Visit note: group of prosthetics clinics, left leg for hip amputees

The group fits people who have lost a whole leg at the hip. It wants a complete left leg prosthesis with an electronically controlled knee, from the pelvic socket down to the shoe. It looks after its legs for years and pays for the repairs, so settings and wear parts must be reachable in its own workshops. It expects about 300 legs a year. This is a premium product: safety and gait come before price.

What it must do:
- Carry a wearer of 100 kg, to ISO 10328 level P5 (proof load 2,240 N).
- Bend at least 115° at the hip and at the knee.
- Brake the bending knee with 100 N m, up to a right angle, for stairs and sitting down.
- Slow the hip with 40 N m when the heel lands, 30° flexed. The hip must not hold the wearer up while sitting down.
- Let the pelvis turn at least 5° with each stride.
- Stiffen the knee if the power fails.
- Run 40 hours on a charge.
- Weigh no more than 3.7 kg with shoe and sock.
- Stay within 90 mm wide and 100 mm deep at knee and calf, to go under trousers.
- Stand rain and splashes. It will not be immersed.

What it must fit:
- Each clinic laminates its own pelvic socket and needs a part to laminate in.
- Alignment uses the standard four-screw pyramid coupling, with at least 5° of tilt each way, and standard 30 mm tube, cut to the wearer's length.
- The foot wears a flat canvas shoe, size 38.

Technicians want to set step length and hip damping with hand tools, without taking the leg apart.

## Design

## What loads the leg

The proof load of 2,240 N on the toe, about 130 mm ahead of the ankle, gives 2,240 × 0.13 = 290 N m at the ankle coupling. Its line leans back as it rises, so some 220 N m reach the knee and the thigh. Standing on one leg also loads the hip sideways: 200 N at the knee × 0.41 m = 82 N m. The knee's 100 N m and the hip's 40 N m set the oil pressures.

## Braking with oil

A motor that works against 100 N m at only 1 rad/s handles 100 W, and its gears would be dragged through every swing. An oil damper turns that work into heat and needs current only to move valves. The wearer supplies the motion, and the average draw is 0.11 W.

## A hip that lets go when seated

A single hinge with a damper on a steady lever resists sitting as much as walking, and gives the pelvis no turn. I use a four-bar linkage: a rear link of 107 mm, a front link of 66 mm, and 32 mm between their upper pivots.

The front link also drives the damper. The lever is about 50 mm close to standing, at 7° of flexion, and 15 mm at 30°, and it reaches a dead centre near 80°. At heel strike 40 N m ÷ 15 mm = 2.7 kN. On the rod side of a 16 mm bore with a 7 mm rod (163 mm²) that is 164 bar, and a relief valve opens at 250.

The lower rear axle is raised 17.5° at its outer end and swung 17° forward. The rear link turns about 26° on it, so the pelvis turns about 26° × sin 17.5° = 8°. The front link runs on spherical bearings to follow.

The rear link's bushes carry the sideways moment: 82 N m over 33 mm is 2.5 kN, or 37 MPa on 8 × 8.5 mm, plus 7 MPa from body weight. Their PTFE lining bears 140. Two polyurethane straps help the thigh forward, and two buffers end the travel.

The links and the housing are milled from 7075. Their bores and pockets have to be cut in any case, and billet needs no casting or forging tools.

## The knee damper inside a slim calf

The damper pushes on a crank 27 mm from the knee axis. Its lever is 27 mm at 35° of bend, 13.4 mm at 90° and 10 mm at 97°. At 90°, 100 N m needs 7.5 kN, which is 152 bar in a 25 mm bore. A 20 mm bore would need 238 bar there and about 320 bar at 97°, beyond the 280 bar that the check valves bear. The relief valve opens at 210 bar, so 100 N m is available up to 97°.

One rotary valve controls flexion and one extension. Each hardened spool is fed by two opposed ports, so pressure doesn't press it sideways. The gear motors stall at 0.09 N m, against an estimated drag of 0.03 to 0.05. A spring-loaded accumulator takes the oil that the rod displaces.

The knee head is 7075 on a 12 mm hardened axle in sealed needle bearings. It stops at both ends on a polyurethane sleeve round a cross bar.

## Shell, tubes and couplings

The shin frame is a curved shell with 3 mm walls. Milled from billet it would be nearly all chips, and 300 a year don't pay for a die-casting tool. It is investment-cast in A356, with stock on the faces that are machined.

The pyramid's neck is 12.7 mm square, with a section modulus of 341 mm³. If it took the whole 290 N m it would bear 850 MPa, too much for 7075 at about 500. The pyramids are therefore 42CrMo4, quenched, tempered and plated.

Each M8 coupling screw at 15 N m presses with about 15 ÷ (0.2 × 0.008) = 9.4 kN. In a 35 mm body the edges of the screw holes would reach an estimated 850 MPa, near the yield even of titanium. The socket plate and the two thigh clamps are therefore 40 mm wide there: the wall grows from 5.5 to 8 mm, and the stress falls roughly with its square, to about half. The plate is 7075. The clamps are titanium, which leaves them room for a heavy hand.

The 30 × 2 thigh tube bears 220 N m ÷ 1,155 mm³ = 190 MPa. The shin adapter is turned from 420 stainless, and its thin tube carries the strain gauges. It keeps the 35 mm body round its screws, so it must be hardened, to yield at about 1,300 MPa.

## Foot

A forefoot leaf and a heel leaf of carbon laminate store energy, with a foam wedge between them. Both are bought, laminated to this shape. A moulded shell fills the shoe.

## Printed covers, electronics and leads

Covers and trays are sintered from PA12, since their shapes follow the parts that they close and would otherwise need moulds.

All electronics sit in the shin. The magnet turns with the knee head and its sensor stays on the frame, so no lead crosses the knee. The controller lies in a gasketed box, and its leads leave between two foam gaskets. The servo leads have slack for the damper's rocking. The gauge lead passes a bung at the top of the shin tube. A 3 mm drain empties the frame.

## Building and servicing it

1. Both dampers are built and filled under vacuum on the bench.
2. The hip damper goes into its housing on two trunnion screws. Front link, straps, cover, rear link and upper part follow.
3. The closed controller box slides into the frame from above. Then come inserts, bearings, stop bar, shin adapter, sensor, damper and rear cover, and last the knee head with its axle and crank pin.
4. The clinic joins socket plate, hip, thigh, knee and foot at the pyramids.

For a new cell the rear cover comes off with two screws, with the knee straight. A driver reaches the hip's two throttles through holes in the cover, and a pin through a slot in the back sets the step length.

## Check against the brief

- **100 kg, ISO 10328 P5:** to be tested. The hip's margins are slim, and its fatigue over the standard's 3 million cycles must be worked out. The clamps' screws must not be greased or overtightened, but a cracked clamp drops the wearer, and a rule won't stop every heavy hand. So both clamps have the socket plate's 40 mm round their screws, which adds about 30 g in all, and they need a load test before release. The socket plate, at some 400 MPa in 7075, has too little left for a greased screw and must become titanium too, which adds about 65 g. At full bend the lower clamp clears the knee damper by 3.6 mm, or by 0.8 mm with the coupling tilted 7° back. Its mouth is bevelled to clear the damper's eye, by 1.1 mm at 5° of tilt and 0.3 mm at 7°. At the proof load the knee's stop sleeve bears 225 N m ÷ 24 mm = 9.4 kN, or about 30 MPa where the head's hollow touches it.
- **Bend of 115°:** met, 130° at hip and knee.
- **Knee brake, 100 N m to 90°:** 152 bar gives it, but the piston's narrow seat on its rod isn't shown to hold. At 210 bar its 22 mm² bear 9.3 kN, or 420 MPa, about the yield of phosphor bronze. A hardened washer must spread this before the proof test at 210. From 75 °C the damper stops yielding on stairs; how long a descent that allows is still to be calculated. The torque fades beyond 97° and vanishes near 115°, which is reached only in kneeling.
- **Hip, 40 N m at 30°:** met at 164 bar. One throttle setting damps much more in standing than at heel strike, and past about 40° the relief valve limits the torque. If a sum shows that the strong damping near standing delays full extension, the liner needs a bypass port.
- **Free sitting:** to be tested. The lever fades out near 80°, but before that the flexion throttle still slows the wearer once the set step length is passed. That chamber has no relief valve, so I have to find its peak pressure first, and add a valve if that passes 250 bar or the hip holds the wearer up.
- **Pelvic turn of 5°:** about 8° by estimate, to be tested.
- **Stiff knee without power:** to be tested. A supercapacitor drives both valves to high resistance. A valve needs an estimated 0.13 s from stance to swing.
- **40 hours:** 0.11 W at 3.7 V is 30 mA, so 1,500 mAh last 50 hours; to be tested in use.
- **3.7 kg:** missed. That was the budget, but the pieces add up to an estimated 4.3 kg. The hip has no strength to spare for thinner parts, so this is a question to the group before release: may the leg weigh 4.4 kg, with the titanium socket plate, or should I look for more than half a kilo in lighter materials, at a higher price?
- **90 × 100 mm:** met, 76 mm wide and at most about 88 mm deep, with the damper's eye at its rearmost.
- **Rain and splashes:** to be tested.
- **Lamination, coupling and length:** met. The socket plate is laminated in, each pyramid tilts 7°, and the thigh tube is sawn to length.
- **Shoe, size 38:** met, the shell is 249 mm long and the size measures 38 × 6.67 = 253 mm.
- **Settings and repairs in the clinic:** met for step length, damping and cell. New damper seals also need a fresh fill under vacuum, so a clinic needs a filling rig or a spare damper. Straps, bushes, bearings and stop sleeve can be reached once their pins or axles are out. The carbon leaves are made to order, so the clinics must stock spares.
- **Price:** not costed.

design.py (build123d, millimetres) builds the pieces and their assembly, and ends with product, the parts list, where each made piece names the folder of its shop programs. Its other words: bodies: what moves as one, the first standing still; joins: how the copies of a body hold; joints: a tree, each at 0 in the pose drawn; after: joints that move first; stops: copies that meet at the end of a range; loops: pins that close a linkage; followers: pushed along until they touch; springs: their two ends; order: each copy with the way it comes from, and how far; show: about six seconds of the product at work; stands: false if it is held, hung or bolted down; mounted: what a wall, door or bench holds; along: threaded on before the wire is fixed; tube: a soft hose that may be pinched shut; yearly: how many are made in a year; spec: the ratings, loads, sizes and flows of such a product; drives: what moves each axis; harnesses: wires and cables with their ends, holds and runs, cut to length. Part 1 of 4:

FILE: design.py
"""Left leg prosthesis for hip disarticulation: hydraulic four-bar hip, microprocessor knee, spring foot.

In every link's own frame x points to the wearer's rear, y to the inner side and z up the limb.
Outlines are wheels (x, z, radius; negative is hollow) with a belt round them, or corners (x, z, radius).
Turned outlines are (diameter, z, chamfer, radius of the arc that leads there), from the bottom up.
"""
import functools
import math
from bisect import bisect
from collections import namedtuple
from itertools import accumulate

from build123d import *


X, Y, Z = Vector(1, 0, 0), Vector(0, 1, 0), Vector(0, 0, 1)
SIDES = (-1, 1)  # outer, inner
COARSE = {1.6: 0.35, 3: 0.5, 4: 0.7, 5: 0.8, 6: 1, 8: 1.25}
DRILL_POINT, LEAD_IN, CONE_ANGLE, RUN_FIT = 140, 0.3, 30, 0.04
SPOT_FACE_D = 6  # a square start for the small drills that enter a slope
PRESS_FIT, PIN_FIT = 0.04, 0.02  # interference of pressed bushes and bearings, and of dowels
PUSH_FIT, BUSH_OVER = 0.01, 0.06  # a ground pin under its size; a loose bush over its size, of which pressing in takes 0.03
EXPANDERS = {4: 4, 5: 5.5, 6: 6.5}  # diameter and length of the ball expander plugs that shut the oil drillings; each has half its diameter of wall round its ball
Bore = namedtuple("Bore", "kind d at along depth core_d core_depth pitch sink flat")
Thread = namedtuple("Thread", "d pitch tip root")
Relief = namedtuple("Relief", "d low high r")  # a thread's undercut, with round corners
Seal = namedtuple("Seal", "rod d height")
Flute = namedtuple("Flute", "ends d depth")  # a ball cutter's groove along each side
CAP_RING_T, CAP_RING_W, WIPER_LIP = 0.3, 2, 0.8  # a PTFE cap over each piston's O-ring takes two thirds off its drag


def drilled(d, at, along, depth, sink=0, flat=False):
    return Bore("drill", d, Vector(at), along, depth, d, depth, 0, sink, flat)


def reamed(d, at, along, depth, lead=LEAD_IN, flat=False):
    return Bore("ream", d, Vector(at), along, depth, round(d - 0.2, 1), depth + 0.6, 0, lead and d + 2 * lead, flat)


def tapped(d, at, along, depth, core=None, pitch=None, lead=0.2, flat=False):
    pitch = pitch or COARSE[d]
    return Bore("tap", d, Vector(at), along, depth, round(d - pitch + 0.01, 1), core or depth + 2 * pitch, pitch, lead and d + 2 * lead, flat)


def bored(d, at, along, depth, lead=LEAD_IN):
    """A seat with a square shoulder at its foot."""
    return Bore("bore", d, Vector(at), along, depth, round(d - 0.5, 1), depth, 0, lead and d + 2 * lead, True)


def coned(d, mouth_d, at, along):
    """The lead-in for an O-ring."""
    depth = (mouth_d - d) / 2 / math.tan(math.radians(CONE_ANGLE))
    return Bore("cone", d, Vector(at), along, depth, d, depth, 0, mouth_d, True)


def plugged(d, at, along):
    """The stepped seat of an expander plug."""
    return drilled(d, at, along, EXPANDERS[d] + 0.2, flat=True)


def relieved(thread, shoulder, r):
    return Relief(thread.d - 2 * r, *sorted((thread.root, shoulder)), r)


def polar(length, angle):
    """A step in the side view, at an angle above the rearward direction."""
    return Vector(length * math.cos(math.radians(angle)), 0, length * math.sin(math.radians(angle)))


def spot(frame, *point):
    return (frame * Pos(*point)).position


def way(frame, direction):
    return spot(frame, direction) - frame.position


def aimed(start, end):
    """The frame at start whose z points to end."""
    return Pos(start) * Rot(0, math.degrees(math.atan2((end - start).X, (end - start).Z)), 0)


def seat(bore, sunk=0):
    """The frame in a bore's mouth, or so far down it, with z pointing out."""
    return Plane(bore.at + bore.along * sunk, z_dir=-bore.along).location


# ---- Pose
KNEE_HEIGHT, SHIN_LEAN, KNEE_BEND, FOOT_TILT = 403.5, 47, 39, 6
REAR_LINK_LEAN = 18
KNEE_RANGE, VALVE_RANGE, FOOT_RANGE = 130, 100, (-4, 8)
HIP_RANGE = (-18, 112)  # of the rear link; the thigh swings 130 degrees

# ---- Pyramid and receiver: the four-screw modular adapter of lower-limb prosthetics
DOME_R, DOME_DROP, DOME_D = 20, 10, 32
PYRAMID_W, PYRAMID_FOOT, PYRAMID_WAIST, PYRAMID_TOP, PYRAMID_SLOPE = 16, 6, 16, 19, 14
PYRAMID_ROOT_R, PYRAMID_THREAD = 3, Thread(22, 1, -9, -2)  # the neck is solid, and of one piece with the shank
PYRAMID_RELIEF = relieved(PYRAMID_THREAD, 0, 1)
PYRAMID = [(PYRAMID_THREAD.d, PYRAMID_THREAD.tip, 0.7), (PYRAMID_THREAD.d, 0), (DOME_D, 0, 0.2), (DOME_D, 2), (21, 7, 0, DOME_R), (21, PYRAMID_TOP, 0.5)]
PYRAMID_HOLES = [drilled(12, (0, 0, PYRAMID_THREAD.tip), Z, 5)]
KEY_PIN_D, KEY_PIN_L, KEY_PIN_Z, KEY_SLOT_Z, SHIM_T = 4, 30, -6, -3.5, 1
SHIMMED = Pos(0, 0, SHIM_T)
FLAT_POINTS = {4: 2.5, 6: 4, 8: 5.5}  # of ISO 4026 set screws
GRIP_Z, GRIP_TIP_R = 12.8, FLAT_POINTS[8] / 2
GRIP_R = PYRAMID_W / 2 - (PYRAMID_WAIST - GRIP_Z) * math.tan(math.radians(PYRAMID_SLOPE))
GRIPS = [Rot(0, 0, turn) * Pos(GRIP_R, 0, GRIP_Z) * Rot(0, 90 + PYRAMID_SLOPE, 0) for turn in (0, 90, 180, 270)]
RECEIVER_D, MOUTH_Z, CAVITY_W, CAVITY_R, CAVITY_TOP = 35, 2.6, 24, 7, 21.5
SEAT_APEX = DOME_R * math.sqrt(2) - DOME_DROP
RECEIVER_HOLES = [tapped(8, spot(grip, 0, 0, 14), -way(grip, Z), 13, core=15.5, lead=0) for grip in GRIPS]


def pyramid_seat(at, half, depth=10):
    """The pyramid is screwed in with 140 N m, which clamps its flange with 40 kN, on a shim picked to bring its flanks square. A cross pin in the shank's slot locks it."""
    pin = reamed(KEY_PIN_D - PIN_FIT, spot(at * SHIMMED, 0, half, KEY_PIN_Z), -Y, half + KEY_PIN_L / 2 + 2, lead=0, flat=True)
    mouth = drilled(PYRAMID_THREAD.d + 0.5, (at * SHIMMED).position, -way(at, Z), SHIM_T + 0.5, flat=True)
    return [tapped(PYRAMID_THREAD.d, at.position, -way(at, Z), depth, depth + 1.6, PYRAMID_THREAD.pitch, lead=0, flat=True), mouth, pin]


# ---- Socket plate, which the clinic laminates into the pelvic socket
PLATE_Z, PLATE_T = 22, 8
PLATE_BOSS_D = 40  # this receiver and those of the two thigh clamps have a thicker wall against the thrust of their four set screws
PLATE = [(0, 0, PLATE_BOSS_D / 2), (-52, 16, 12), (-52, -16, 12)]
PLATE_BOSS_HOLES = [tapped(8, spot(grip, 0, 0, 16), -way(grip, Z), 15, core=17.5, lead=0) for grip in GRIPS]
PLATE_HOLES = [*(tapped(8, (x, 0, PLATE_Z + PLATE_T), -Z, PLATE_T + 2.5) for x in (-28, -52)), *(drilled(7, (x, s * y, PLATE_Z), Z, PLATE_T + 1, sink=7.6) for x, y in ((-34, 15), (-53, 18)) for s in SIDES)]

# ---- Hip linkage. The damper's lever is 50 mm in standing and 15 mm at heel strike, 30 degrees flexed, where 40 N m give 160 bar.
# It fades out toward 80 degrees, so that the wearer sits down and leans forward freely
REAR_LINK, FRONT_LINK, UPPER_SPAN, ROD_ARM, ROD_ARM_ANGLE = 107, 66, 32, 23, 40
AXLE_RISE, AXLE_SWING, AXLE_D, AXLE_HALF = 17.5, 17, 8, 25.9
BallJoint = namedtuple("BallJoint", "bore d width race sphere")
LINK_BALL, ROD_BALL = BallJoint(8, 16, 8, 5, 13), BallJoint(6, 14, 6, 4, 10)  # GE8 and GE6 of ISO 12240-1
BALL_OFFSET = 2.5  # the front link's two balls lie so far to the inner side; the line through them then meets the damper's axis at heel strike, so that the link does not roll and bend the rod
LOWER_AXLE, LOWER_BALL, ANCHOR, COVER_PIN = Vector(22, 0, 98), Vector(-11, 0, 147), Vector(-17, 0, 19), Vector(-9, 0, 122)
SKEW = Rot(0, 0, -AXLE_SWING) * Rot(-AXLE_RISE, 0, 0)
LINK_SKEW = Rot(0, -REAR_LINK_LEAN, 0) * SKEW
ROD_LUG = polar(ROD_ARM, ROD_ARM_ANGLE)
HIP_AXLE = [(AXLE_D - PUSH_FIT, -AXLE_HALF, 0.4), (AXLE_D - PUSH_FIT, AXLE_HALF, 0.4)]
HIP_AXLE_HOLES = [tapped(5, (0, 0, s * AXLE_HALF), Z * -s, 7.2, core=8.5) for s in SIDES]  # the end screws' heads overlap the bushes
BUSH_D, BUSH_FLANGE, BUSH_PLAY = 10, 1, 0.12  # wrapped bushes of ISO 3547; 80 N m in the frontal plane press their PTFE lining with 45 MPa, of 140
AXLE_BUSH = [(15, -BUSH_FLANGE), (15, 0), (BUSH_D + PRESS_FIT, 0), (BUSH_D + PRESS_FIT, 8.5, 0.3)]
AXLE_BUSH_HOLES = [reamed(AXLE_D + BUSH_OVER, (0, 0, 8.5), -Z, 10, lead=0.2)]
EDGE_R = 1.5

# ---- Hip housing
TRUNNION = Vector(0, 0, 22)
HOUSING_HALF, HOUSING_EDGE, WINDOW_BEVEL = 26, 8, 1.5
HORN = [(20, 134.5, 14), (9, 152, -6)]  # it carries the buffers; the spring pin goes in through the notch above it
SHOULDER = [(31, 73, -10), (18.5, 87, 8.5), (16.2, 107.5, -12)]  # it ties the lug into both side walls
HOUSING = [(10.2, 7.3, 9), *SHOULDER, *HORN, (LOWER_BALL.X, LOWER_BALL.Z, 11), (-66, 113, -50), (61, 44, 90), (-11, 16.2, 14)]
WINDOW = [(-13, 22, 6), (4, 44, 30), (11, 69, 6), (-15, 79, 7), (-21, 50, 50)]
HOUSING_FLUTE = Flute((Vector(9.5, 0, 33), Vector(13, 0, 58)), 10, 0.6)
POCKET_HALF, POCKET_BOTTOM, POCKET_FLOOR, BRIDGE_Z, BRIDGE_X, POCKET_R, POCKET_LEAN = 18, 10, 19.4, 84, 12.5, 5.5, 2.5
BLOCK_BAY_HALF = 14.5  # under the bridge the pocket is only as wide as the damper needs
POCKET = Pos(0, 0, BRIDGE_Z) * Rot(0, POCKET_LEAN, 0) * Pos(0, 0, -BRIDGE_Z)
FORK_HALF, FORK_R, BALL_BOSS_Z, BALL_BOSS_X, HORN_Z = 10, 4.5, 134, -4, 113
CAPSTAN_SLOT_Z, CAPSTAN_SLOT_HALF, CAPSTAN_SLOT_W = 15.8, 8, 4
LUG_R, LUG_ROOT_R = 10.5, 3
BUTTRESS, BUTTRESS_HALF = [(16, 52, 4), (LOWER_AXLE.X, 83, LUG_R)], 17.5  # it spreads the lug's load over the back
LUG = [BUTTRESS[1], (LOWER_AXLE.X, LOWER_AXLE.Z, LUG_R)]
LUG_HALF, LUG_FACE, LUG_RELIEF_D, ANCHOR_D, CROSS_PIN_L, LOWER_PIN_L = 14, 11, 24, 4, 45, 50
LUG_ENTRY = polar(15, 20)  # the rear link's eyes go on this way
LUG_RELIEF = [(x, z, LUG_RELIEF_D / 2) for x, z in ((0, 0), (LUG_ENTRY.X, LUG_ENTRY.Z), (0, LUG_ROOT_R))]
LUG_FRAME, HOUSING_SEAT_TILT = Pos(LOWER_AXLE) * SKEW, 10
HOUSING_SEAT = Rot(0, 180 + HOUSING_SEAT_TILT, 0)
TRUNNION_SEATS = [drilled(10.5, TRUNNION + Y * s * HOUSING_HALF, Y * -s, 2, flat=True) for s in SIDES]
TRUNNION_THREADS = [tapped(8, seat(b, b.depth).position, b.along, 8, pitch=0.75, lead=0) for b in TRUNNION_SEATS]
BALL_PIN_SEAT = [reamed(LINK_BALL.bore - PIN_FIT, LOWER_BALL + Y * HOUSING_HALF, -Y, 2 * HOUSING_HALF + 1, lead=0), *(drilled(8.3, LOWER_BALL + Y * s * HOUSING_HALF, Y * -s, 9) for s in SIDES)]
CROSS_PIN_SEATS = [reamed(ANCHOR_D - PIN_FIT, at + Y * HOUSING_HALF, -Y, HOUSING_HALF + CROSS_PIN_L / 2) for at in (ANCHOR, COVER_PIN)]
KNOCK_OUTS = [drilled(2, at - Y * HOUSING_HALF, Y, 5) for at in (ANCHOR, COVER_PIN)]  # a punch drives the cover's pins out
LUG_BORE = reamed(AXLE_D, spot(LUG_FRAME, 0, LUG_FACE, 0), -way(SKEW, Y), 23)
LUG_LOCK = tapped(4, spot(LUG_FRAME, 12, 0, 0), -way(SKEW, X), 10, core=11.2, lead=0)
HOUSING_MOUNT = pyramid_seat(HOUSING_SEAT, HOUSING_HALF, 14)
KEY_PIN_FACE = drilled(SPOT_FACE_D, HOUSING_MOUNT[-1].at, -Y, 3, flat=True)
HOUSING_HOLES = [*TRUNNION_SEATS, *TRUNNION_THREADS, *BALL_PIN_SEAT, *CROSS_PIN_SEATS, LUG_BORE, LUG_LOCK, KEY_PIN_FACE, *HOUSING_MOUNT, *KNOCK_OUTS]
TRUNNION_THREAD, TRUNNION_D = Thread(8, 0.75, -6, -1.2), 6
TRUNNION_SCREW = [(TRUNNION_D - RUN_FIT, -12.2, 0.4), (TRUNNION_D - RUN_FIT, -6), (8, -6, 0.5), (8, -1.2), (7, -1.2), (7, 0), (10.2, 0), (10.2, 2, 0.3)]
SLOT_W, SLOT_DEPTH = 1, 1
DRIVER_HOLE_D, PANEL_HALF, PANEL_SPAN, PANEL_R, PANEL_DEPTH = 4.5, 12, (20, 64), 10, 0.8
COVER_PROUD, COVER_SUNK, COVER_SPAN, COVER_EYE_R, COVER_EYE_HALF, PRINT_GAP = 2, 0.5, (15.3, 131), 3.7, 6, 0.3
COVER_HOLE_D, COVER_FLOAT = ANCHOR_D + 0.2, 0.5  # the lower pin locates the cover; the upper one floats so far each way in a slot

# ---- Hip upper part
UPPER_HALF, UPPER_SEAT_X, UPPER_SEAT_Z, UPPER_TOP = 16, -17, 33, 50
UPPER = [(0, 0, 9), (UPPER_SEAT_X + 5, 14, -5), (UPPER_SEAT_X - 5, 49, 5), (-UPPER_SPAN, 0, 10)]
FORK_FLOOR, FORK_STEP, FORK_BACK = -19, 18, -25.5
UPPER_RECESS, UPPER_RECESS_DEPTH = [(-20, 2, 4.5), (-25, 21, 4.5), (-30, 13, 4.5)], 1
UPPER_SEAT = Pos(UPPER_SEAT_X, 0, UPPER_SEAT_Z) * Rot(0, 90, 0)
UPPER_MOUNT = pyramid_seat(UPPER_SEAT, UPPER_HALF, 10.6)  # standing on this leg turns the thread tighter
UPPER_LOCK = tapped(4, (9, 0, 0), -X, 7, core=8.2, lead=0)
KEY_WAY = drilled(8.2, spot(UPPER_SEAT * SHIMMED * GRIPS[0], 0, 0, 37.5), -way(UPPER_SEAT * GRIPS[0], Z), 23)  # the socket plate's lowest screw and its key pass here
UPPER_HOLES = [reamed(AXLE_D, (0, UPPER_HALF, 0), -Y, 2 * UPPER_HALF + 1), reamed(LINK_BALL.bore - PIN_FIT, (-UPPER_SPAN, UPPER_HALF, 0), -Y, 2 * UPPER_HALF + 1), *UPPER_MOUNT, UPPER_LOCK, KEY_WAY]
LONG_BALL_SPACER, BALL_SPACER = ([(10.2, LINK_BALL.width / 2 + s * BALL_OFFSET, 0.2), (10.2, FORK_HALF - 0.05, 0.2)] for s in SIDES)
BALL_SPACER_HOLES = [drilled(LINK_BALL.bore + 0.1, (0, 0, FORK_HALF), -Z, FORK_HALF)]

# ---- Hip links
FRONT_HALF, FRONT_EYE_R, ROD_SLOT_HALF, ROD_SLOT_FLOOR, ROD_SLOT_STEP = 8, 11, 5.2, 7.3, 6.5
FRONT = [(0, 0, FRONT_EYE_R), (ROD_LUG.X, ROD_LUG.Z, 8), (26.5, 42, -20), (0, FRONT_LINK, FRONT_EYE_R), (-24.5, FRONT_LINK - 19.5, -20), (-24.5, 19.5, -20)]
FRONT_HOLES = [*(bore for z in (0, FRONT_LINK) for bore in (drilled(14.5, (0, -FRONT_HALF, z), Y, 17, flat=True), bored(LINK_BALL.d - PIN_FIT, (0, -FRONT_HALF, z), Y, FRONT_HALF + BALL_OFFSET + LINK_BALL.race / 2, lead=0.5))),
               reamed(ROD_BALL.bore - PIN_FIT, ROD_LUG + Y * FRONT_HALF, -Y, 17)]
REAR_HALF, REAR_BACK, REAR_FACE, REAR_EYE_R, REAR_EYE_ALONG = 28, 13, -2, 10, 22
REAR_SHANK = [(REAR_BACK - 10, 95, 10), (0, REAR_LINK, 9), (REAR_FACE - 60, 75, -60), (REAR_FACE - 10, 25.5, -10)]
REAR_STEP_Y, REAR_BLENDS = 18, ((REAR_BACK - 20, 26, 20), (REAR_BACK + 20, 24, -20))  # inside these steps the lower eyes are smaller, and clear strap, rod and the lug's root


def rear_arm(along, r):
    eye = spot(LINK_SKEW, 0, along, 0)
    return [(eye.X, eye.Z, r), REAR_BLENDS[along > 0], *REAR_SHANK]


REAR_ARMS, REAR_STEPS = {s: rear_arm(s * REAR_EYE_ALONG, REAR_EYE_R) for s in SIDES}, {s: rear_arm(s * 14, 9) for s in SIDES}
REAR_WINDOW_HALF, REAR_WINDOW_Z, REAR_WINDOW_R, REAR_FORK_HALF, REAR_FORK_TOP = UPPER_HALF + BUSH_FLANGE + BUSH_PLAY, 55, 11, LUG_FACE + BUSH_FLANGE + BUSH_PLAY, 18
REAR_FLUTE, FRONT_FLUTE = Flute((Vector(5.5, 0, 27), Vector(5.5, 0, 93)), 6, 0.6), Flute((Vector(2, 0, 20), Vector(0.5, 0, 50)), 8, 0.6)
LINK_COVER_THREADS = [tapped(3, (REAR_BACK, s * 22, 43), -X, 6, core=7) for s in SIDES]
REAR_HOLES = [reamed(BUSH_D, (0, REAR_HALF, REAR_LINK), -Y, 2 * REAR_HALF + 1), reamed(BUSH_D, spot(LINK_SKEW, 0, 33.5, 0), -way(LINK_SKEW, Y), 67, lead=0, flat=True), *LINK_COVER_THREADS]
LINK_COVER = [(REAR_BACK, 26, 0), (REAR_BACK + 3, 26, 0), (REAR_BACK + 11, 62, 110), (REAR_BACK + 3, 95, 0), (REAR_BACK, 95, 0)]
LINK_COVER_HALF, LINK_COVER_SEAT, LINK_COVER_EDGE = REAR_HALF - 0.5, 3, 2.5
LINK_COVER_GROOVES, LINK_COVER_GROOVE_D = ((REAR_BACK + 4.4, 32), (REAR_BACK + 5.7, 38)), 2
ROD_SPACER = [(8, ROD_BALL.width / 2, 0.1), (8, ROD_SLOT_HALF - 0.05, 0.1)]  # they centre the rod's ball, which keeps the link from rolling
ROD_SPACER_HOLES = [drilled(ROD_BALL.bore + 0.1, (0, 0, ROD_SLOT_HALF), -Z, 4)]
# Each strap is an endless ring of 78 bore, which lies free between pins 116 apart. The extension stop stretches the pair by 20 %, to 160 N;
# at 30 degrees of flexion they still pull 65 N, have given 2 J to the swing, and never go slack
STRAP_Y, STRAP_T, STRAP_BORE = 13.3, 3, 78
SPRING_PIN = [(5.8, -17, 0.2), (5.8, -16.4), (ANCHOR_D, -16.4), (ANCHOR_D, -13.1), (ROD_BALL.bore, -13.1), (ROD_BALL.bore, 13.1), (ANCHOR_D, 13.1), (ANCHOR_D, 16.4), (5.8, 16.4), (5.8, 17, 0.2)]

# ---- Hip stop. At both ends of the range the rear link swings forward to the same place, and its face lands flat on two buffers
STOP_SWING, BUFFER_Z, BUFFER_L, BUFFER_W, BUFFER_T, BUFFER_R = 12.5, 36.5, 20, 8, 4, 3
BUFFER_PEGS, BUFFER_PEG_D, BUFFER_PEG_L = (-5, 5), 3, 4
LINK_STOPPED = LUG_FRAME * Rot(0, -STOP_SWING, 0) * LINK_SKEW.inverse() * Pos(REAR_FACE - BUFFER_T, 0, BUFFER_Z)
STOP_FACE = Plane(spot(LINK_STOPPED, 0, -LINK_STOPPED.position.Y, 0), Y.cross(way(LINK_STOPPED, X)), way(LINK_STOPPED, X)).location
BUFFERS = [STOP_FACE * Pos(0, s * (HOUSING_HALF - BUFFER_W / 2), 0) for s in SIDES]
BUFFER_SEATS = [drilled(BUFFER_PEG_D + 0.1, spot(at, x, 0, 0), -way(at, Z), BUFFER_PEG_L + 0.5) for at in BUFFERS for x in BUFFER_PEGS]

# ---- Hip damper, from its trunnions. Each chamber empties through its throttle into the gallery, and fills through a check valve that its pressure holds on a shoulder.
# A relief valve in the piston limits the rod side to 250 bar, however short the lever.
# Until the piston's skirt covers the liner's ports, the lower chamber also empties freely; the piston's seal stays above the ports
BLOCK_FRONT, BLOCK_HALF, BLOCK_BOTTOM, BLOCK_TOP, BLOCK_CHIN, BOSS_HALF, BOSS_D = -25, 13, -9, 59, -12, POCKET_HALF - 0.1, 11
BLOCK = [(BLOCK_CHIN, BLOCK_BOTTOM, 1), (BLOCK_HALF, BLOCK_BOTTOM, 5), (BLOCK_HALF, BLOCK_TOP, 0.5), (BLOCK_FRONT, BLOCK_TOP, 1), (BLOCK_FRONT, 0, 1), (BLOCK_CHIN, 0, 3.2)]
LINER_D, LINER_TOP, LINER_FLOOR, LINER_LAND, LINER_FLOAT, HIP_BORE, HIP_ROD_D, NECK_D = 19.5, 46, 3, 28, 0.1, 16, 7, 12
CAPSTAN_Z, CAPSTAN_BAY_Z, CAPSTAN_BAY_HALF = -5.4, -3.8, 8
GALLERY_X, GALLERY_Y, THROTTLE_Z, REFILL_Z, FREE_SWING_Y, FREE_SWING_Z = (-13.5, -14.5), -7, (4.5, 33), (5, 46), -4.5, 13.2  # one throttle above the other
HIP_CHECK, HIP_RELIEF, HIP_GLAND_D = (4, 5), (5, 6), 20
HIP_GLAND_THREAD = Thread(22, 1, 53.6, 57.6)
GLAND_GROOVE_D, GLAND_GROOVE_Z, BACK_UP_T = 18.1, (48.1, 50.5), 0.8  # a PTFE back-up ring shuts the gap behind the gland's O-ring
HIP_GLAND_PORT = tapped(22, (0, 0, BLOCK_TOP), -Z, 5.7, core=7.2, pitch=1, lead=0, flat=True)
CYLINDER = [HIP_GLAND_PORT, bored(HIP_GLAND_D, (0, 0, BLOCK_TOP), -Z, BLOCK_TOP - LINER_LAND, lead=0), bored(LINER_D, (0, 0, BLOCK_TOP), -Z, BLOCK_TOP, lead=0), reamed(NECK_D, (0, 0, 0), -Z, 1 - BLOCK_BOTTOM),
            coned(HIP_GLAND_D, HIP_GLAND_PORT.core_d, seat(HIP_GLAND_PORT, HIP_GLAND_PORT.core_depth).position, -Z), coned(LINER_D, HIP_GLAND_D, (0, 0, LINER_LAND), -Z)]
HIP_CHECK_PORTS = [plugged(5, (GALLERY_X[0], BLOCK_HALF, REFILL_Z[0]), -Y), plugged(5, (GALLERY_X[1], GALLERY_Y, BLOCK_TOP), -Z)]
HIP_CHECK_SEATS = [reamed(HIP_CHECK[0], port.at, port.along, depth, lead=0, flat=True) for port, depth in zip(HIP_CHECK_PORTS, (14, 19.8))]
GALLERIES = [drilled(3, HIP_CHECK_PORTS[0].at, -Y, BLOCK_HALF - GALLERY_Y), drilled(3.5, HIP_CHECK_PORTS[1].at, -Z, 53.3)]
REFILL_PORTS = [plugged(4, (BLOCK_FRONT, y, z), X) for y, z in zip((5.7, GALLERY_Y), REFILL_Z)]
FREE_SWING_PORT, RESERVOIR_LINK = plugged(6, (BLOCK_FRONT, FREE_SWING_Y, FREE_SWING_Z), X), plugged(4, (-15, -BLOCK_HALF, 22), Y)
RESERVOIR = tapped(10, (-17.8, 6, BLOCK_TOP), -Z, 7.5, core=47, pitch=1, lead=0)
THROTTLE_SEALS = [reamed(6, (BLOCK_FRONT, GALLERY_Y, z), X, 5.2, flat=True) for z in THROTTLE_Z]
THROTTLE_PORTS = [bore for b in THROTTLE_SEALS for bore in (tapped(4, seat(b, b.depth).position, X, 5.2, core=9.1, pitch=0.5, lead=0, flat=True), reamed(2, b.at, X, 20, lead=0))]
THROTTLE_STOPS = [tapped(4, b.at + beside, X, 7, core=8.1, lead=0) for b, beside in zip(THROTTLE_SEALS, ((0, 5.7, 1.5), (0, 4.2, -4.2)))]  # these screws' heads stop the needles two turns open
PLUNGER_D, PLUNGER_L, PLUNGER_BALL, PLUNGER_X, PLUNGER_OUT = 4, 5, 3, -6.2, 0.6  # its ball drops into the capstan holes, and keeps the step length
PLUNGER_SEAT = reamed(PLUNGER_D - PIN_FIT, (BLOCK_CHIN, 0, CAPSTAN_Z), X, 7, lead=0)
BLOCK_HOLES = [*CYLINDER, PLUNGER_SEAT, *HIP_CHECK_PORTS, *HIP_CHECK_SEATS, *GALLERIES, *REFILL_PORTS, *(drilled(2.5, b.at, X, 20) for b in REFILL_PORTS), FREE_SWING_PORT, drilled(5.3, FREE_SWING_PORT.at, X, 20),
               RESERVOIR, drilled(10.7, RESERVOIR.at, -Z, 2, sink=11.3, flat=True), RESERVOIR_LINK, drilled(3.3, RESERVOIR_LINK.at, Y, 19), *THROTTLE_SEALS, *THROTTLE_PORTS, *THROTTLE_STOPS,
               *(reamed(TRUNNION_D, (0, s * BOSS_HALF, 0), Y * -s, 6.4, flat=True) for s in SIDES)]
LINER = [(NECK_D - RUN_FIT, -7.3, 0.4), (NECK_D - RUN_FIT, -2.6), (10.4, -2.6), (10.4, -1.2), (NECK_D - RUN_FIT, -1.2), (NECK_D - RUN_FIT, 0), (18, 0), (18, 7.4), (LINER_D - RUN_FIT, 7.4, 0.3),
         (LINER_D - RUN_FIT, 24), (17.9, 24), (17.9, 25.4), (LINER_D - RUN_FIT, 25.4), (LINER_D - RUN_FIT, LINER_TOP, 0.3)]
STEP_GROOVES, STEP_GROOVE_W, STEP_GROOVE_D = [FREE_SWING_Z + 1.5 * (k - 1.5) for k in range(4)], 0.8, 16.6
LINER_HOLES = [reamed(HIP_BORE, (0, 0, LINER_TOP), -Z, LINER_TOP - LINER_FLOOR - 0.6, lead=0, flat=True), coned(HIP_BORE, 17.2, (0, 0, LINER_TOP), -Z)]
# Each step's groove has a row of five ports over a quarter turn, so that one or two face the block's drilling wherever the liner stands.
STEP_PORTS = [(1.6, z, 117 + 90 * k + 18 * j) for k, z in enumerate(STEP_GROOVES) for j in range(-2, 3)]
LINER_PORTS = [drilled(d, spot(Rot(0, 0, turn), LINER_D / 2, 0, z), -way(Rot(0, 0, turn), X), 3) for d, z, turn in [(2, 4.2, 145), (2, 4.2, 225), *STEP_PORTS]]
CAPSTAN_HOLES = [drilled(2, spot(Rot(0, 0, 45 * k), NECK_D / 2, 0, CAPSTAN_Z), -way(Rot(0, 0, 45 * k), X), 2.5) for k in range(8)]  # a pin through the housing's back turns the liner
HIP_GLAND = [(18, LINER_TOP + LINER_FLOAT), (18, 47.3), (HIP_GLAND_D - RUN_FIT, 47.3, 0.2), (HIP_GLAND_D - RUN_FIT, GLAND_GROOVE_Z[0]), *((GLAND_GROOVE_D, z) for z in GLAND_GROOVE_Z),
             (HIP_GLAND_D - RUN_FIT, GLAND_GROOVE_Z[1]), (HIP_GLAND_D - RUN_FIT, HIP_GLAND_THREAD.tip), (HIP_GLAND_THREAD.d, HIP_GLAND_THREAD.tip, 0.6), (HIP_GLAND_THREAD.d, HIP_GLAND_THREAD.root),
             (20.6, HIP_GLAND_THREAD.root), (20.6, BLOCK_TOP), (24, BLOCK_TOP), (24, BLOCK_TOP + 2, 0.5)]
HIP_GLAND_HOLES, GLAND_NOTCH_W, GLAND_NOTCH_DEPTH = [reamed(HIP_ROD_D, (0, 0, HIP_GLAND[0][1]), Z, 16, lead=0), drilled(11.5, (0, 0, HIP_GLAND[0][1]), Z, 1.6, flat=True)], 3, 1.2
HIP_ROD_SEAL, HIP_ROD_SEAL_Z, SEAL_END_PLAY, HIP_WIPER = Seal(HIP_ROD_D, 10, 2.5), 56, 0.3, Seal(HIP_ROD_D, 11, 2)
HIP_GLAND_TOP_HOLES = [bored(HIP_WIPER.d, (0, 0, HIP_GLAND[-1][1]), -Z, HIP_WIPER.height), *(drilled(2.5, (s * 8.3, 0, HIP_GLAND[-1][1]), -Z, 2.5) for s in SIDES)]
# The rod is held by its flats while a pin spanner draws the piston onto its collar, and while the nut is locked against the eye.
HIP_EYE_Z, HIP_EYE_DROP, HIP_PISTON_T, HIP_EYE_HALF, HIP_SHANK_HALF, HIP_SHANK_Z = 91.5, 28.5, 17, 3.5, 5, -16.5
HIP_ROD_THREADS, HIP_JOURNAL = [Thread(6, 0.75, -7.3, -1.4), Thread(HIP_ROD_D, 0.75, 71, 58)], (1.5, 56.5)
HIP_ROD = [(6, HIP_ROD_THREADS[0].tip, 0.5), (6, 0), (8.5, 0, 0.1), (8.5, HIP_JOURNAL[0], 0.3), *((HIP_ROD_D - RUN_FIT, z) for z in HIP_JOURNAL), (HIP_ROD_D, HIP_JOURNAL[1]), (HIP_ROD_D, HIP_ROD_THREADS[1].tip, 0.5)]
HIP_ROD_RELIEFS = [relieved(thread, shoulder, 0.5) for thread, shoulder in zip(HIP_ROD_THREADS, (0, HIP_JOURNAL[1]))]
ROD_FLATS, ROD_FLATS_Z, ROD_NUT_FLATS, ROD_NUT_T = 6, (48, 54), 10, 3.5
HIP_PISTON = [(HIP_BORE - RUN_FIT, -HIP_PISTON_T, 0.3), (HIP_BORE - RUN_FIT, -3.5), (13, -3.5), (13, -1.4), (HIP_BORE - RUN_FIT, -1.4), (HIP_BORE - RUN_FIT, 0, 0.3)]
HIP_RELIEF_SEAT, RELIEF_RING_D, RELIEF_RING_W, RELIEF_RING_Z = reamed(HIP_RELIEF[0], (0, 0, 0), -Z, 15.4, lead=0, flat=True), 9.6, 1.2, -8.6
HIP_PISTON_HOLES = [tapped(6, (0, 0, 0), -Z, 8.5, core=9.7, pitch=0.75, lead=0.1), HIP_RELIEF_SEAT, drilled(2.5, (0, 0, 0), -Z, HIP_PISTON_T + 1)]
RELIEF_FEED, HIP_PISTON_SPANNER_HOLES = drilled(1.2, (4.9, 0, 0), -Z, 9), [drilled(2, (0, s * 5.5, -HIP_PISTON_T), Z, 3) for s in SIDES]
HIP_EYE_SIDE = [(-7.2, -10.8, -3.2), (1 - HIP_SHANK_HALF, HIP_SHANK_Z - 0.5, 1), (1 - HIP_SHANK_HALF, 1 - HIP_EYE_DROP, 1)]
HIP_EYE = [(0, 0, 9.5), *HIP_EYE_SIDE, *((-x, z, r) for x, z, r in HIP_EYE_SIDE[::-1])]
HIP_EYE_HOLES = [drilled(12.5, (0, HIP_EYE_HALF, 0), -Y, 8, flat=True), bored(ROD_BALL.d - PIN_FIT, (0, HIP_EYE_HALF, 0), -Y, HIP_EYE_HALF + ROD_BALL.race / 2),
                 tapped(HIP_ROD_D, (0, 0, -HIP_EYE_DROP), Z, 9.2, core=10.4, pitch=0.75, lead=0.1)]
THROTTLE_THREAD, THROTTLE_RANGE = Thread(4, 0.5, -9.4, -5.6), (-180, 720)  # the 2 degree needle opens 0.11 mm2 a turn
THROTTLE = [(1.9, -15.5), (2.1, -12.6), (2.1, -9.4), (4, -9.4, 0.4), (4, -5.6), (3.2, -5.6), (3.2, -4.6), (6 - RUN_FIT, -4.6), (6 - RUN_FIT, -4), (4.4, -4), (4.4, -2.6), (6 - RUN_FIT, -2.6), (6 - RUN_FIT, -1, 0.2)]
RESERVOIR_PLUG_THREAD = Thread(10, 1, -6, -2)
RESERVOIR_PLUG = [(10, -6, 0.6), (10, -2), (8.6, -2), (8.6, 0), (12.5, 0), (12.5, 1.8, 0.4)]
COMPENSATOR_Z, COMPENSATOR_L, COMPENSATOR_D = 12.2, 40, 8  # a stride displaces 35 % of it, sitting 44 %

# ---- Thigh: 30 mm modular tube between two clamps angled 10 degrees
TUBE_D, TUBE_WALL, TUBE_L, CLAMP_ANGLE, KINK_Z = 30, 2, 132, 10, 9
TUBE_STOP, CLAMP_END, BAND_Z, CLAMP_BORE, SLIT_W, SLIT_SAW_D = 17, 44, 30, 30.05, 1.5, 50
SLIT_CENTRE = (33, 38)
CLAMP_RECEIVER = Rot(0, CLAMP_ANGLE, 0) * Pos(0, 0, -KINK_Z)
CLAMP_HOLES = [b._replace(at=spot(CLAMP_RECEIVER, b.at), along=way(CLAMP_RECEIVER, b.along)) for b in PLATE_BOSS_HOLES]
CLAMP_COLLAR = [(32, 0), (PLATE_BOSS_D, 4), (PLATE_BOSS_D, 16), (28, 22)]  # square to the receiver; its bevelled mouth clears the knee damper's eye when the coupling is tilted back
CLAMP_START, RING_SEAT_D = 0, 34.2  # the body starts inside the collar
UPPER_CLAMP = [(RECEIVER_D, CLAMP_START), (RECEIVER_D, BAND_Z), (RING_SEAT_D - 0.05, BAND_Z), (RING_SEAT_D - 0.05, CLAMP_END, 0.3)]
CLAMP_INSIDE = [(20, CLAMP_START), (20, TUBE_STOP), (CLAMP_BORE, TUBE_STOP), (CLAMP_BORE, CLAMP_END, 0.4)]
PINCH_X, PINCH_HALF, PINCH_SEAT = 21, 8.5, 7.5
PINCH_LUG = [(21, -PINCH_HALF - 3.5, -3.5), (24, 2 - PINCH_HALF, 2), (24, PINCH_HALF - 2, 2), (21, PINCH_HALF + 3.5, -3.5)]
CLAMP_BAND, CLAMP_RING = [(0, 0, RECEIVER_D / 2), *PINCH_LUG], [(0, 0, 20), *PINCH_LUG]


def pinch_holes(d, x, z, reach):
    """Head seat, clearance hole and thread of a cap screw across a slit."""
    return [drilled(1.5 * d + 1.5, (x, reach, z), -Y, reach - PINCH_SEAT, flat=True), drilled(1.1 * d, (x, PINCH_SEAT, z), -Y, PINCH_SEAT, flat=True), tapped(d, (x, 0, z), -Y, reach, lead=0)]


PINCH_HOLES = pinch_holes(5, PINCH_X, (BAND_Z + CLAMP_END) / 2, 13)

# ---- Knee head. The damper's lever is 27 mm at 35 degrees of bend, 13 at 90 and 10 at 97, where 100 N m give 205 bar; it passes its dead centre only in kneeling
HEAD_HALF, HEAD_TOP, HEAD_BOSS_D, HEAD_BOSS_HALF, KNEE_AXLE_D, CRANK_PIN_D, PIVOT_PIN_D = 16.5, 20, 18, 18.5, 12, 10, 12
CRANK, HUB_R = polar(27, 26), 13
CRANK_R = HEAD_TOP - CRANK.Z
STOP_BAR, STOP_BAR_D, BUMPER_D, BUMPER_HALF = Vector(-24, 0, 1), 10, 16, 16  # the head's nose and heel cradle the bumper
BUMPER = [(BUMPER_D, -BUMPER_HALF, 0.5), (BUMPER_D, BUMPER_HALF, 0.5)]
BUMPER_HOLES = [drilled(STOP_BAR_D - 0.3, (0, 0, BUMPER_HALF), -Z, 33, sink=11)]
HEEL = spot(Rot(0, -KNEE_RANGE, 0), STOP_BAR)
HEAD = [(-30, 9.8, 2.5), (STOP_BAR.X, STOP_BAR.Z, -BUMPER_D / 2), (0, 0, HUB_R), (HEEL.X, HEEL.Z, -BUMPER_D / 2), (23.7, -13.4, 2.5), (CRANK.X, CRANK.Z, CRANK_R), (-21, HEAD_TOP - 8, 8)]
HEAD_SLOT_HALF, HEAD_SLOT_FLOOR, HEAD_LOCK_Y, HEAD_LOCK_SUNK = 7.2, 13.5, 11.5, 4
HEAD_SEAT = Pos(0, 0, HEAD_TOP)
HEAD_MOUNT = pyramid_seat(HEAD_SEAT, HEAD_HALF)
HEAD_LOCKS = [tapped(4, (-HUB_R, HEAD_LOCK_Y, 0), X, 9, lead=0), tapped(4, CRANK + (CRANK_R, HEAD_LOCK_Y, 0), -X, 5, lead=0)]
HEAD_LOCK_FACE = drilled(SPOT_FACE_D, seat(HEAD_LOCKS[0], -HEAD_LOCK_SUNK).position, X, HEAD_LOCK_SUNK, flat=True)
HEAD_HOLES = [reamed(KNEE_AXLE_D, (0, HEAD_BOSS_HALF, 0), -Y, 38), reamed(CRANK_PIN_D, CRANK + Y * HEAD_HALF, -Y, 34), *HEAD_MOUNT, HEAD_LOCK_FACE, *HEAD_LOCKS]
KNEE_AXLE_HALF, CAP_THREAD, CAP_D = 34.3, Thread(6, 1, -9, -1.6), 25
KNEE_AXLE = [(KNEE_AXLE_D - PUSH_FIT, -KNEE_AXLE_HALF, 0.6), (KNEE_AXLE_D - PUSH_FIT, KNEE_AXLE_HALF, 0.6)]
KNEE_AXLE_HOLES = [tapped(6, (0, 0, s * KNEE_AXLE_HALF), Z * -s, 10.5) for s in SIDES]
PIVOT_CAP = [(6, -9, 0.7), (6, -1.6), (4.6, -1.6), (4.6, 0), (CAP_D, 0), (CAP_D, 1.8), (14, 3.5, 0, 30)]
CAP_SPANNER_HOLES = [drilled(1.5, (s * 5, 0, 3.5), -Z, 1.5) for s in SIDES]
Clip = namedtuple("Clip", "groove d t")
CRANK_CLIP, PIVOT_CLIP, CLIP_PLAY = Clip(8, 16, 1), Clip(9, 18.5, 1.1), 0.3  # DIN 6799


def clevis_pin(d, half, clip):
    """The outline of a pin with a head at one end and the groove for a clip at the other, and the hole in its head."""
    shank, groove = d - PUSH_FIT, half + CLIP_PLAY
    steps = [(d + 3, -half - 1.5, 0.6), (d + 3, -half), (shank, -half), (shank, groove), (clip.groove, groove), (clip.groove, groove + clip.t + 0.05), (shank, groove + clip.t + 0.05), (shank, groove + 3, 0.5)]
    return steps, [drilled(5, (0, 0, steps[0][1]), Z, 5, sink=5.6)]


CRANK_PIN = clevis_pin(CRANK_PIN_D, HEAD_HALF, CRANK_CLIP)

# ---- Shin frame: rows of depth under the knee axis, half width, front, rear, fullness (rear, front), widest line
FRAME = [(-30, 38, -52, 48, (3.5, 3.2), -18), (-5, 38, -51, 48, (3.5, 3.2), -18), (20, 38, -49, 48, (3.5, 3), -13), (60, 37, -43, 48, (3.3, 2.8), -2), (105, 34, -37, 47, (3, 2.8), 6), (130, 31, -32, 44, (2.8, 2.6), 6),
         (150, 28, -28, 40, (2.5, 2.5), 5), (165, 26, -26, 33, (2.3, 2.3), 3), (182, 24, -23, 24, (2, 2), 1), (200, 23, -22, 22, (2, 2), 0), (220, 23, -21.5, 21.5, (2, 2), 0)]
FRAME_WALL, FRAME_FLAT, FRAME_FLOOR, FRAME_END, SHIN_TUBE_D, SHIN_TUBE_TOP, CORE_D = 3, 27, -178.5, -220, 34, -181, 31
FRAME_HALF = FRAME[0][1]
RIM_LOW, RIM_HIGH = (62, -124), (11, -42)
FRAME_SIDE = [(-62, -230, 0), (62, -230, 0), (*RIM_LOW, 0), (*RIM_HIGH, 45), (19, 25, 18), (-44, 17, 14), (-62, -2, 0)]
CREASE, CREASE_ANGLE, FACET_SLOPE = Vector(-38, 0, 10), 32, 10
FRAME_LUG, FRAME_LUG_HALF = [(10, -218, 0), (29.5, -218, 5), (29.5, -198, 20), (20, -180, 0), (10, -180, 0)], 13
DAMPER_PIVOT, PIVOT_BOSS_D, PIVOT_BOSS_HALF = Vector(2, 0, -170), 20, 27.5
INSERT_D, INSERT_FLANGE_D, INSERT_START, INSERT_SEAT, CAP_SEAT, NEEDLE_D, NEEDLE_L = 20, 26, 19.6, 27.6, 34, 16, 14
CAST_STOCK = INSERT_SEAT - FRAME_FLAT  # milled off each face that sets a side play
FRAME_SLIT_CENTRE = (36, -207)
FRAME_PINCH = pinch_holes(6, 23, -210, 17)
FRAME_SCREWS = [drilled(3.4, (x, s * 7, z), X * turn, 4, sink=6.8) for x, z, turn in ((-50.8, -2, 1), (46.4, -109, -1)) for s in SIDES]
SENSOR_SCREW = drilled(3.4, (-23, 37.8, -18), -Y, 12, sink=6.8)
DRAIN = drilled(3, (-24, 0, SHIN_TUBE_TOP + 1.4), X, 10)  # what runs down inside the frame leaves here, above the bung of the tube
INSERT_FACES = [drilled(INSERT_FLANGE_D + 0.8, (0, s * (FRAME_FLAT - 1), 0), Y * s, 1 + CAST_STOCK, flat=True) for s in SIDES]
FRAME_HOLES = [SENSOR_SCREW, *(drilled(CAP_D + 1, (0, s * FRAME_HALF, 0), Y * -s, FRAME_HALF - CAP_SEAT, flat=True) for s in SIDES), reamed(INSERT_D, (0, CAP_SEAT, 0), -Y, 2 * CAP_SEAT + 2, lead=0, flat=True),
               reamed(STOP_BAR_D - PIN_FIT, STOP_BAR + Y * FRAME_HALF, -Y, 2 * FRAME_HALF, lead=0, flat=True), *(drilled(PIVOT_BOSS_D + 1, DAMPER_PIVOT + Y * s * (PIVOT_BOSS_HALF + 1), Y * -s, 1, flat=True) for s in SIDES),
               reamed(PIVOT_PIN_D, DAMPER_PIVOT + Y * PIVOT_BOSS_HALF, -Y, 57), *FRAME_PINCH]
TUBE_SEAT = bored(SHIN_TUBE_D, (0, 0, FRAME_END), Z, SHIN_TUBE_TOP - FRAME_END, lead=0)
FRAME_INSERT = [(INSERT_FLANGE_D, INSERT_START, 0.5), (INSERT_FLANGE_D, INSERT_SEAT), (INSERT_D - 0.06, INSERT_SEAT), (INSERT_D - 0.06, CAP_SEAT, 0.4)]
FRAME_INSERT_HOLES = [reamed(NEEDLE_D - PRESS_FIT, (0, 0, CAP_SEAT), -Z, 16)]
THRUST_WASHER, THRUST_WASHER_HOLES = [(22, 0), (22, 1)], [drilled(12.3, (0, 0, 1), -Z, 2)]
PIVOT_PIN = clevis_pin(PIVOT_PIN_D, PIVOT_BOSS_HALF, PIVOT_CLIP)
PIVOT_SPACER = [(15, 7.1, 0.3), (15, 20.6, 0.6)]
PIVOT_SPACER_HOLES = [drilled(PIVOT_PIN_D + 0.2, (0, 0, 20.6), -Z, 15)]

# ---- Knee damper, from its lower pin. Each chamber empties down its riser into the ring round its valve sleeve, and through two opposed ports into the spool,
# whose ends see only the accumulator's 2.5 to 5 bar; no part of that way is under 12.5 mm2. It fills from there through a check valve.
# A relief valve limits the lower chamber to 210 bar
BODY_BOTTOM, BODY_TOP, BASE_TOP, MANIFOLD_TOP, BARREL_R, KNEE_BORE, KNEE_FLOOR, KNEE_ROD_D = 43, 129, 68, 73, 16, 25, 67, 10

LOBE, LOBE_R, RISER_X, RISER_Y, WAY_D, SLEEVE_D, SLEEVE_FOOT_D, SPOOL_D, VALVE_PORT_D, VALVE_PORT_Z = 17.5, 7.5, -10.5, 16, 4.3, 10, 11, 6, 3, 9
TANK_X, TANK_Z, CHAMBER_Z, MAIN_CHECK, KNEE_CHECK, RELIEF = -1, 62, (67.5, 116.5), (8, 7), (5, 6), (6, 7)
LOBE_END, BODY_FRONT, CUP_SCREW_X, CUP_SCREW_Y = LOBE + LOBE_R, -18.5, 12, 8.5
FLANGE, BASE, MANIFOLD = ([(0, 0, BARREL_R), *half, *((x, -y, r) for x, y, r in half[::-1])]
                          for half in ([(CUP_SCREW_X, CUP_SCREW_Y, 3.5), (0, LOBE, LOBE_R), (front + r, LOBE_END - r, r)] for front, r in ((-BARREL_R, LOBE_R), (BODY_FRONT, 6), (-BARREL_R, 2))))
BARREL = [(0, 0, BARREL_R), (RISER_X + 3, LOBE_END - 2, 2), MANIFOLD[3]]
KNEE_GLAND_PORT, CUP_PORT = tapped(27, (0, 0, BODY_TOP), -Z, 11.5, core=14.8, pitch=1, lead=0, flat=True), bored(21.5, (0, 0, BODY_BOTTOM), Z, 15, lead=0)
SEAL_SEATS = [bored(28, KNEE_GLAND_PORT.at, -Z, 2.6, lead=0), coned(28, 28.6, KNEE_GLAND_PORT.at, -Z), coned(CUP_PORT.d, CUP_PORT.d + 0.6, CUP_PORT.at, Z)]
KNEE_CYLINDER = [bored(KNEE_BORE, (0, 0, BODY_TOP), -Z, BODY_TOP - KNEE_FLOOR, lead=0), coned(KNEE_BORE, KNEE_GLAND_PORT.core_d, seat(KNEE_GLAND_PORT, KNEE_GLAND_PORT.core_depth).position, -Z)]
VALVE_PORTS = [plugged(5, (BODY_FRONT, s * RISER_Y, BODY_BOTTOM + VALVE_PORT_Z), X) for s in SIDES]
CHAMBER_PORTS = [plugged(5, (RISER_X, s * LOBE_END, z), Y * -s) for s, z in zip(SIDES, CHAMBER_Z)]
RISERS = [plugged(5, (RISER_X, s * RISER_Y, z), along) for s, z, along in ((-1, BODY_BOTTOM, Z), (1, BODY_TOP, -Z), (1, BODY_BOTTOM, Z))]
CROSS_PORTS, CHECK_PORT = [*VALVE_PORTS, *CHAMBER_PORTS, *RISERS], plugged(6, (RISER_X, LOBE_END, TANK_Z - 0.5), -Y)
TANK_PORT, TANK_PLUG_L = tapped(6, (TANK_X, LOBE_END, TANK_Z), -Y, 6.5, core=LOBE_END + LOBE + 1, lead=0), 5
# The damper is filled under vacuum with its rod right out; then 1.4 mL more are metered in through the fill valve, which keeps them while the plug goes in.
# That leaves 1.3 mL in reserve with the knee straight, and room for 1.5 mL with it fully bent: 60 K either way.
FILL_RECESS, FILL_SEAL = drilled(10, (BODY_FRONT, -9, TANK_Z - 0.5), X, 2.5, flat=True), (9, 5.1, 1)
FILL_PORT = tapped(5, seat(FILL_RECESS, FILL_RECESS.depth).position, X, 5.3, core=6.6)
FILL_VALVE_SEAT = reamed(HIP_CHECK[0], FILL_PORT.at, X, 11.4, lead=0, flat=True)
MAIN_CHECK_SEAT, RELIEF_SEAT = (reamed(d, (x, y, KNEE_FLOOR), -Z, length, lead=0, flat=True) for (d, length), x, y in ((MAIN_CHECK, 7, 3.8), (RELIEF, 6.8, -5.5)))
KNEE_CHECK_SEAT = reamed(KNEE_CHECK[0], CHECK_PORT.at, -Y, 17.5, lead=0, flat=True)
OIL_WAYS = [drilled(d, b.at, b.along, depth) for b, d, depth in (*((b, WAY_D, 16) for b in VALVE_PORTS), *((b, WAY_D, 22) for b in CHAMBER_PORTS), *zip(RISERS, [WAY_D + 0.2] * 3, (25.5, 45, 42)),
                                                                  (CHECK_PORT, 3.5, LOBE_END + 2), (FILL_PORT, 2.5, 14))]
OIL_WAYS += [drilled(10, (-5.6, 0, BODY_BOTTOM), Z, 20.5, flat=True), *(drilled(b.d - 3, (b.at.X, b.at.Y, BODY_BOTTOM), Z, 17) for b in (MAIN_CHECK_SEAT, RELIEF_SEAT))]
CUP_THREADS = [tapped(3, (t * CUP_SCREW_X, s * CUP_SCREW_Y, BODY_BOTTOM), Z, 7) for t in SIDES for s in SIDES]
PROBE_D, PROBE_L = 2.5, 8
PROBE_SEAT = drilled(PROBE_D + 0.1, (BODY_FRONT, -4.5, 47), X, 6)
KNEE_GLAND_THREAD, KNEE_GLAND_Z = Thread(27, 1, 119, 126.6), (117.5, 131.5)
KNEE_GLAND = [(23, KNEE_GLAND_Z[0], 0.3), (23, 119), (27, 119, 0.7), (27, 126.6), (25.6, 126.6), (25.6, BODY_TOP), (31, BODY_TOP), (31, 130.3), (23, KNEE_GLAND_Z[1])]
GUIDE_D, GUIDE_TOP, KNEE_ROD_SEAL, KNEE_WIPER = 15, 124.5, Seal(KNEE_ROD_D, 14, 3), Seal(KNEE_ROD_D, 14, 2)
KNEE_SEAL_TOP = GUIDE_TOP + KNEE_ROD_SEAL.height + SEAL_END_PLAY
KNEE_GLAND_INSIDE = [(GUIDE_D, KNEE_GLAND_Z[0], 0.3), (GUIDE_D, GUIDE_TOP), (KNEE_ROD_SEAL.d, GUIDE_TOP, 0.2), (KNEE_ROD_SEAL.d, KNEE_SEAL_TOP), (KNEE_ROD_D + 0.2, KNEE_SEAL_TOP), (KNEE_ROD_D + 0.2, KNEE_GLAND_Z[1] + 1)]
KNEE_GLAND_TOP_HOLES = [bored(KNEE_WIPER.d, (0, 0, KNEE_GLAND_Z[1]), -Z, KNEE_WIPER.height), *(drilled(2.5, (0, s * 9.8, KNEE_GLAND_Z[1]), -Z, 2.5) for s in SIDES)]
ROD_GUIDE = [(GUIDE_D + PRESS_FIT, KNEE_GLAND_Z[0], 0.2), (GUIDE_D + PRESS_FIT, GUIDE_TOP, 0.3)]  # it runs in the oil, under the seal
ROD_GUIDE_HOLES = [reamed(KNEE_ROD_D + BUSH_OVER / 2, (0, 0, GUIDE_TOP), -Z, 8)]
SERVO_Z, CUP_D, CUP_BORE, CUP_FLOOR, CUP_TOP, EYE_HALF, BUSH_WALL, CUP_NECK_Z = 39, 23.5, 18, 10.5, 56.5, 7, 1, 8.5
FLANGE_T, FLANGE_BLANK_D, SPIGOT_D = BODY_BOTTOM - SERVO_Z, 54.5, CUP_PORT.d - RUN_FIT
CUP = [(CUP_D, -9.5, 5), (CUP_D, SERVO_Z), (FLANGE_BLANK_D, SERVO_Z), (FLANGE_BLANK_D, BODY_BOTTOM), (SPIGOT_D, BODY_BOTTOM), (SPIGOT_D, 52), (19.9, 52), (19.9, 53.4), (SPIGOT_D, 53.4), (SPIGOT_D, CUP_TOP, 0.4)]
CUP_HOLES = [reamed(CUP_BORE, (0, 0, CUP_TOP), -Z, CUP_TOP - CUP_FLOOR - 0.6, lead=0, flat=True), coned(CUP_BORE, CUP_BORE + 1, (0, 0, CUP_TOP), -Z)]
CUP_CROSS_HOLES = [reamed(PIVOT_PIN_D + 2 * BUSH_WALL, (0, EYE_HALF, 0), -Y, 19), drilled(1.5, (CUP_D / 2, 0, CUP_FLOOR + 1.5), -X, 4)]
EYE_BUSHES = {d: ([(d + 2 * BUSH_WALL + PRESS_FIT, s * EYE_HALF, 0.3) for s in SIDES], [reamed(d + BUSH_OVER, (0, 0, EYE_HALF), -Z, 15)]) for d in (CRANK_PIN_D, PIVOT_PIN_D)}
TANK_PISTON_Z, TANK_PISTON_T, SPRING_D, SPRING_WIRE, SPRING_FREE, SPRING_COILS = 40.5, 7, 16.5, 1.8, 48, 6.5
TANK_PISTON = [(CUP_BORE - 0.15, 0, 0.3), (CUP_BORE - 0.15, 2), (15.4, 2), (15.4, 4.1), (CUP_BORE - 0.15, 4.1), (CUP_BORE - 0.15, TANK_PISTON_T, 0.3)]  # room for hot acetal to grow
TANK_TRAVEL = [round(CUP_FLOOR + (SPRING_COILS + 3) * SPRING_WIRE + 2 - TANK_PISTON_Z, 1), BODY_BOTTOM + CUP_PORT.depth - TANK_PISTON_T - TANK_PISTON_Z]
# Rod and eye are one piece, which is held by the eye's flats while a pin spanner tightens the piston.
KNEE_EYE_Z, KNEE_EYE_R, KNEE_JOURNAL, KNEE_PISTON_T, KNEE_ROD_THREAD = 67, 10, 57, 8.5, Thread(8, 1, -8, -1.8)
KNEE_ROD = [(8, -8, 0.7), (8, 0), (KNEE_ROD_D - RUN_FIT, 0, 0.1), (KNEE_ROD_D - RUN_FIT, KNEE_JOURNAL), (12, KNEE_EYE_Z - 8), (2 * KNEE_EYE_R, KNEE_EYE_Z, 0, KNEE_EYE_R), (5.6, KNEE_EYE_Z + 9.6, 0, KNEE_EYE_R)]
KNEE_ROD_RELIEF, KNEE_EYE_BORE = relieved(KNEE_ROD_THREAD, 0, 0.7), reamed(CRANK_PIN_D + 2 * BUSH_WALL, (0, EYE_HALF, KNEE_EYE_Z), -Y, 15)
KNEE_PISTON = [(KNEE_BORE - RUN_FIT, -KNEE_PISTON_T, 0.4), (KNEE_BORE - RUN_FIT, -5.7), (22, -5.7), (22, -3.6), (KNEE_BORE - RUN_FIT, -3.6), (KNEE_BORE - RUN_FIT, 0, 0.4)]
KNEE_PISTON_HOLES, KNEE_PISTON_SPANNER_HOLES = [tapped(8, (0, 0, 0), -Z, 11, pitch=1, lead=0.1)], [drilled(3, (0, s * 8, -KNEE_PISTON_T), Z, 3) for s in SIDES]
# The sleeve's bore is a size wider up to its feed, so that the upper O-ring passes the feed untouched and is squeezed by a cone.
LAP_FIT, SLEEVE_L, SLEEVE_STEP, SLEEVE_LAND, SLEEVE_FOOT = 0.01, 14.9, 11.4, SLEEVE_D - RUN_FIT, SLEEVE_FOOT_D - RUN_FIT
VALVE_SLEEVE = [(SLEEVE_FOOT, 0, 0.2), (SLEEVE_FOOT, 4.2), (9.4, 4.2), (9.4, 5.6), (SLEEVE_FOOT, 5.6), (SLEEVE_FOOT, 6.4), (8, 6.4), (8, 12), (SLEEVE_LAND, 12), (SLEEVE_LAND, 12.7), (8.4, 12.7), (8.4, 14.1),
                (SLEEVE_LAND, 14.1), (SLEEVE_LAND, SLEEVE_L, 0.2)]
SLEEVE_SEATS = [bore for s in SIDES for at in [Vector(0, s * LOBE, BODY_BOTTOM)] for bore in (
    bored(SLEEVE_FOOT_D, at, Z, SLEEVE_STEP), bored(SLEEVE_D, at, Z, SLEEVE_L + 0.1, lead=0), coned(SLEEVE_D, SLEEVE_FOOT_D - 0.2, at + Z * SLEEVE_STEP, Z), drilled(5.2, at, Z, TANK_Z - BODY_BOTTOM))]
SLEEVE_BORE, SLEEVE_PORTS = reamed(SPOOL_D, (0, 0, 0), Z, SLEEVE_L + 1), [drilled(VALVE_PORT_D, (SLEEVE_D / 2, 0, VALVE_PORT_Z), -X, SLEEVE_D)]
SPOOL = [(5.6, 0, 0.2), (5.6, 2), (SPOOL_D - LAP_FIT, 2), (SPOOL_D - LAP_FIT, 4.8), (4.4, 4.8), (4.4, 6.2), (SPOOL_D - LAP_FIT, 6.2), (SPOOL_D - LAP_FIT, 14.7, 0.2)]
SPOOL_BORE, SPOOL_PORTS = drilled(4, (0, 0, SPOOL[-1][1]), -Z, 7.3), [drilled(VALVE_PORT_D, (SPOOL_D / 2 + 0.5, 0, VALVE_PORT_Z), -X, SPOOL_D + 1)]
SPOOL_FORK_DEPTH, SHAFT_D, SHAFT_FLAT, SHAFT_L = 4.2, 3, 1, 8
NOTCH_W, NOTCH_FLOOR, NOTCHES = 0.4, 2.5, [Rot(0, 0, turn - 25) for turn in (0, 180)]
SERVO_W, SERVO_T, SERVO_L, SERVO_GEARS, SERVO_SCREW_X = 12, 10, 29, 9, 4.5  # N20 gear motor face
BOOT_T, BOOT_L, BOOT_GRIP = 0.5, 24, 0.6
KEY_W, KEY_DEPTH = 3.2, 1.8  # the heads of the servo's screws stand in a slot of the sleeve and clock it
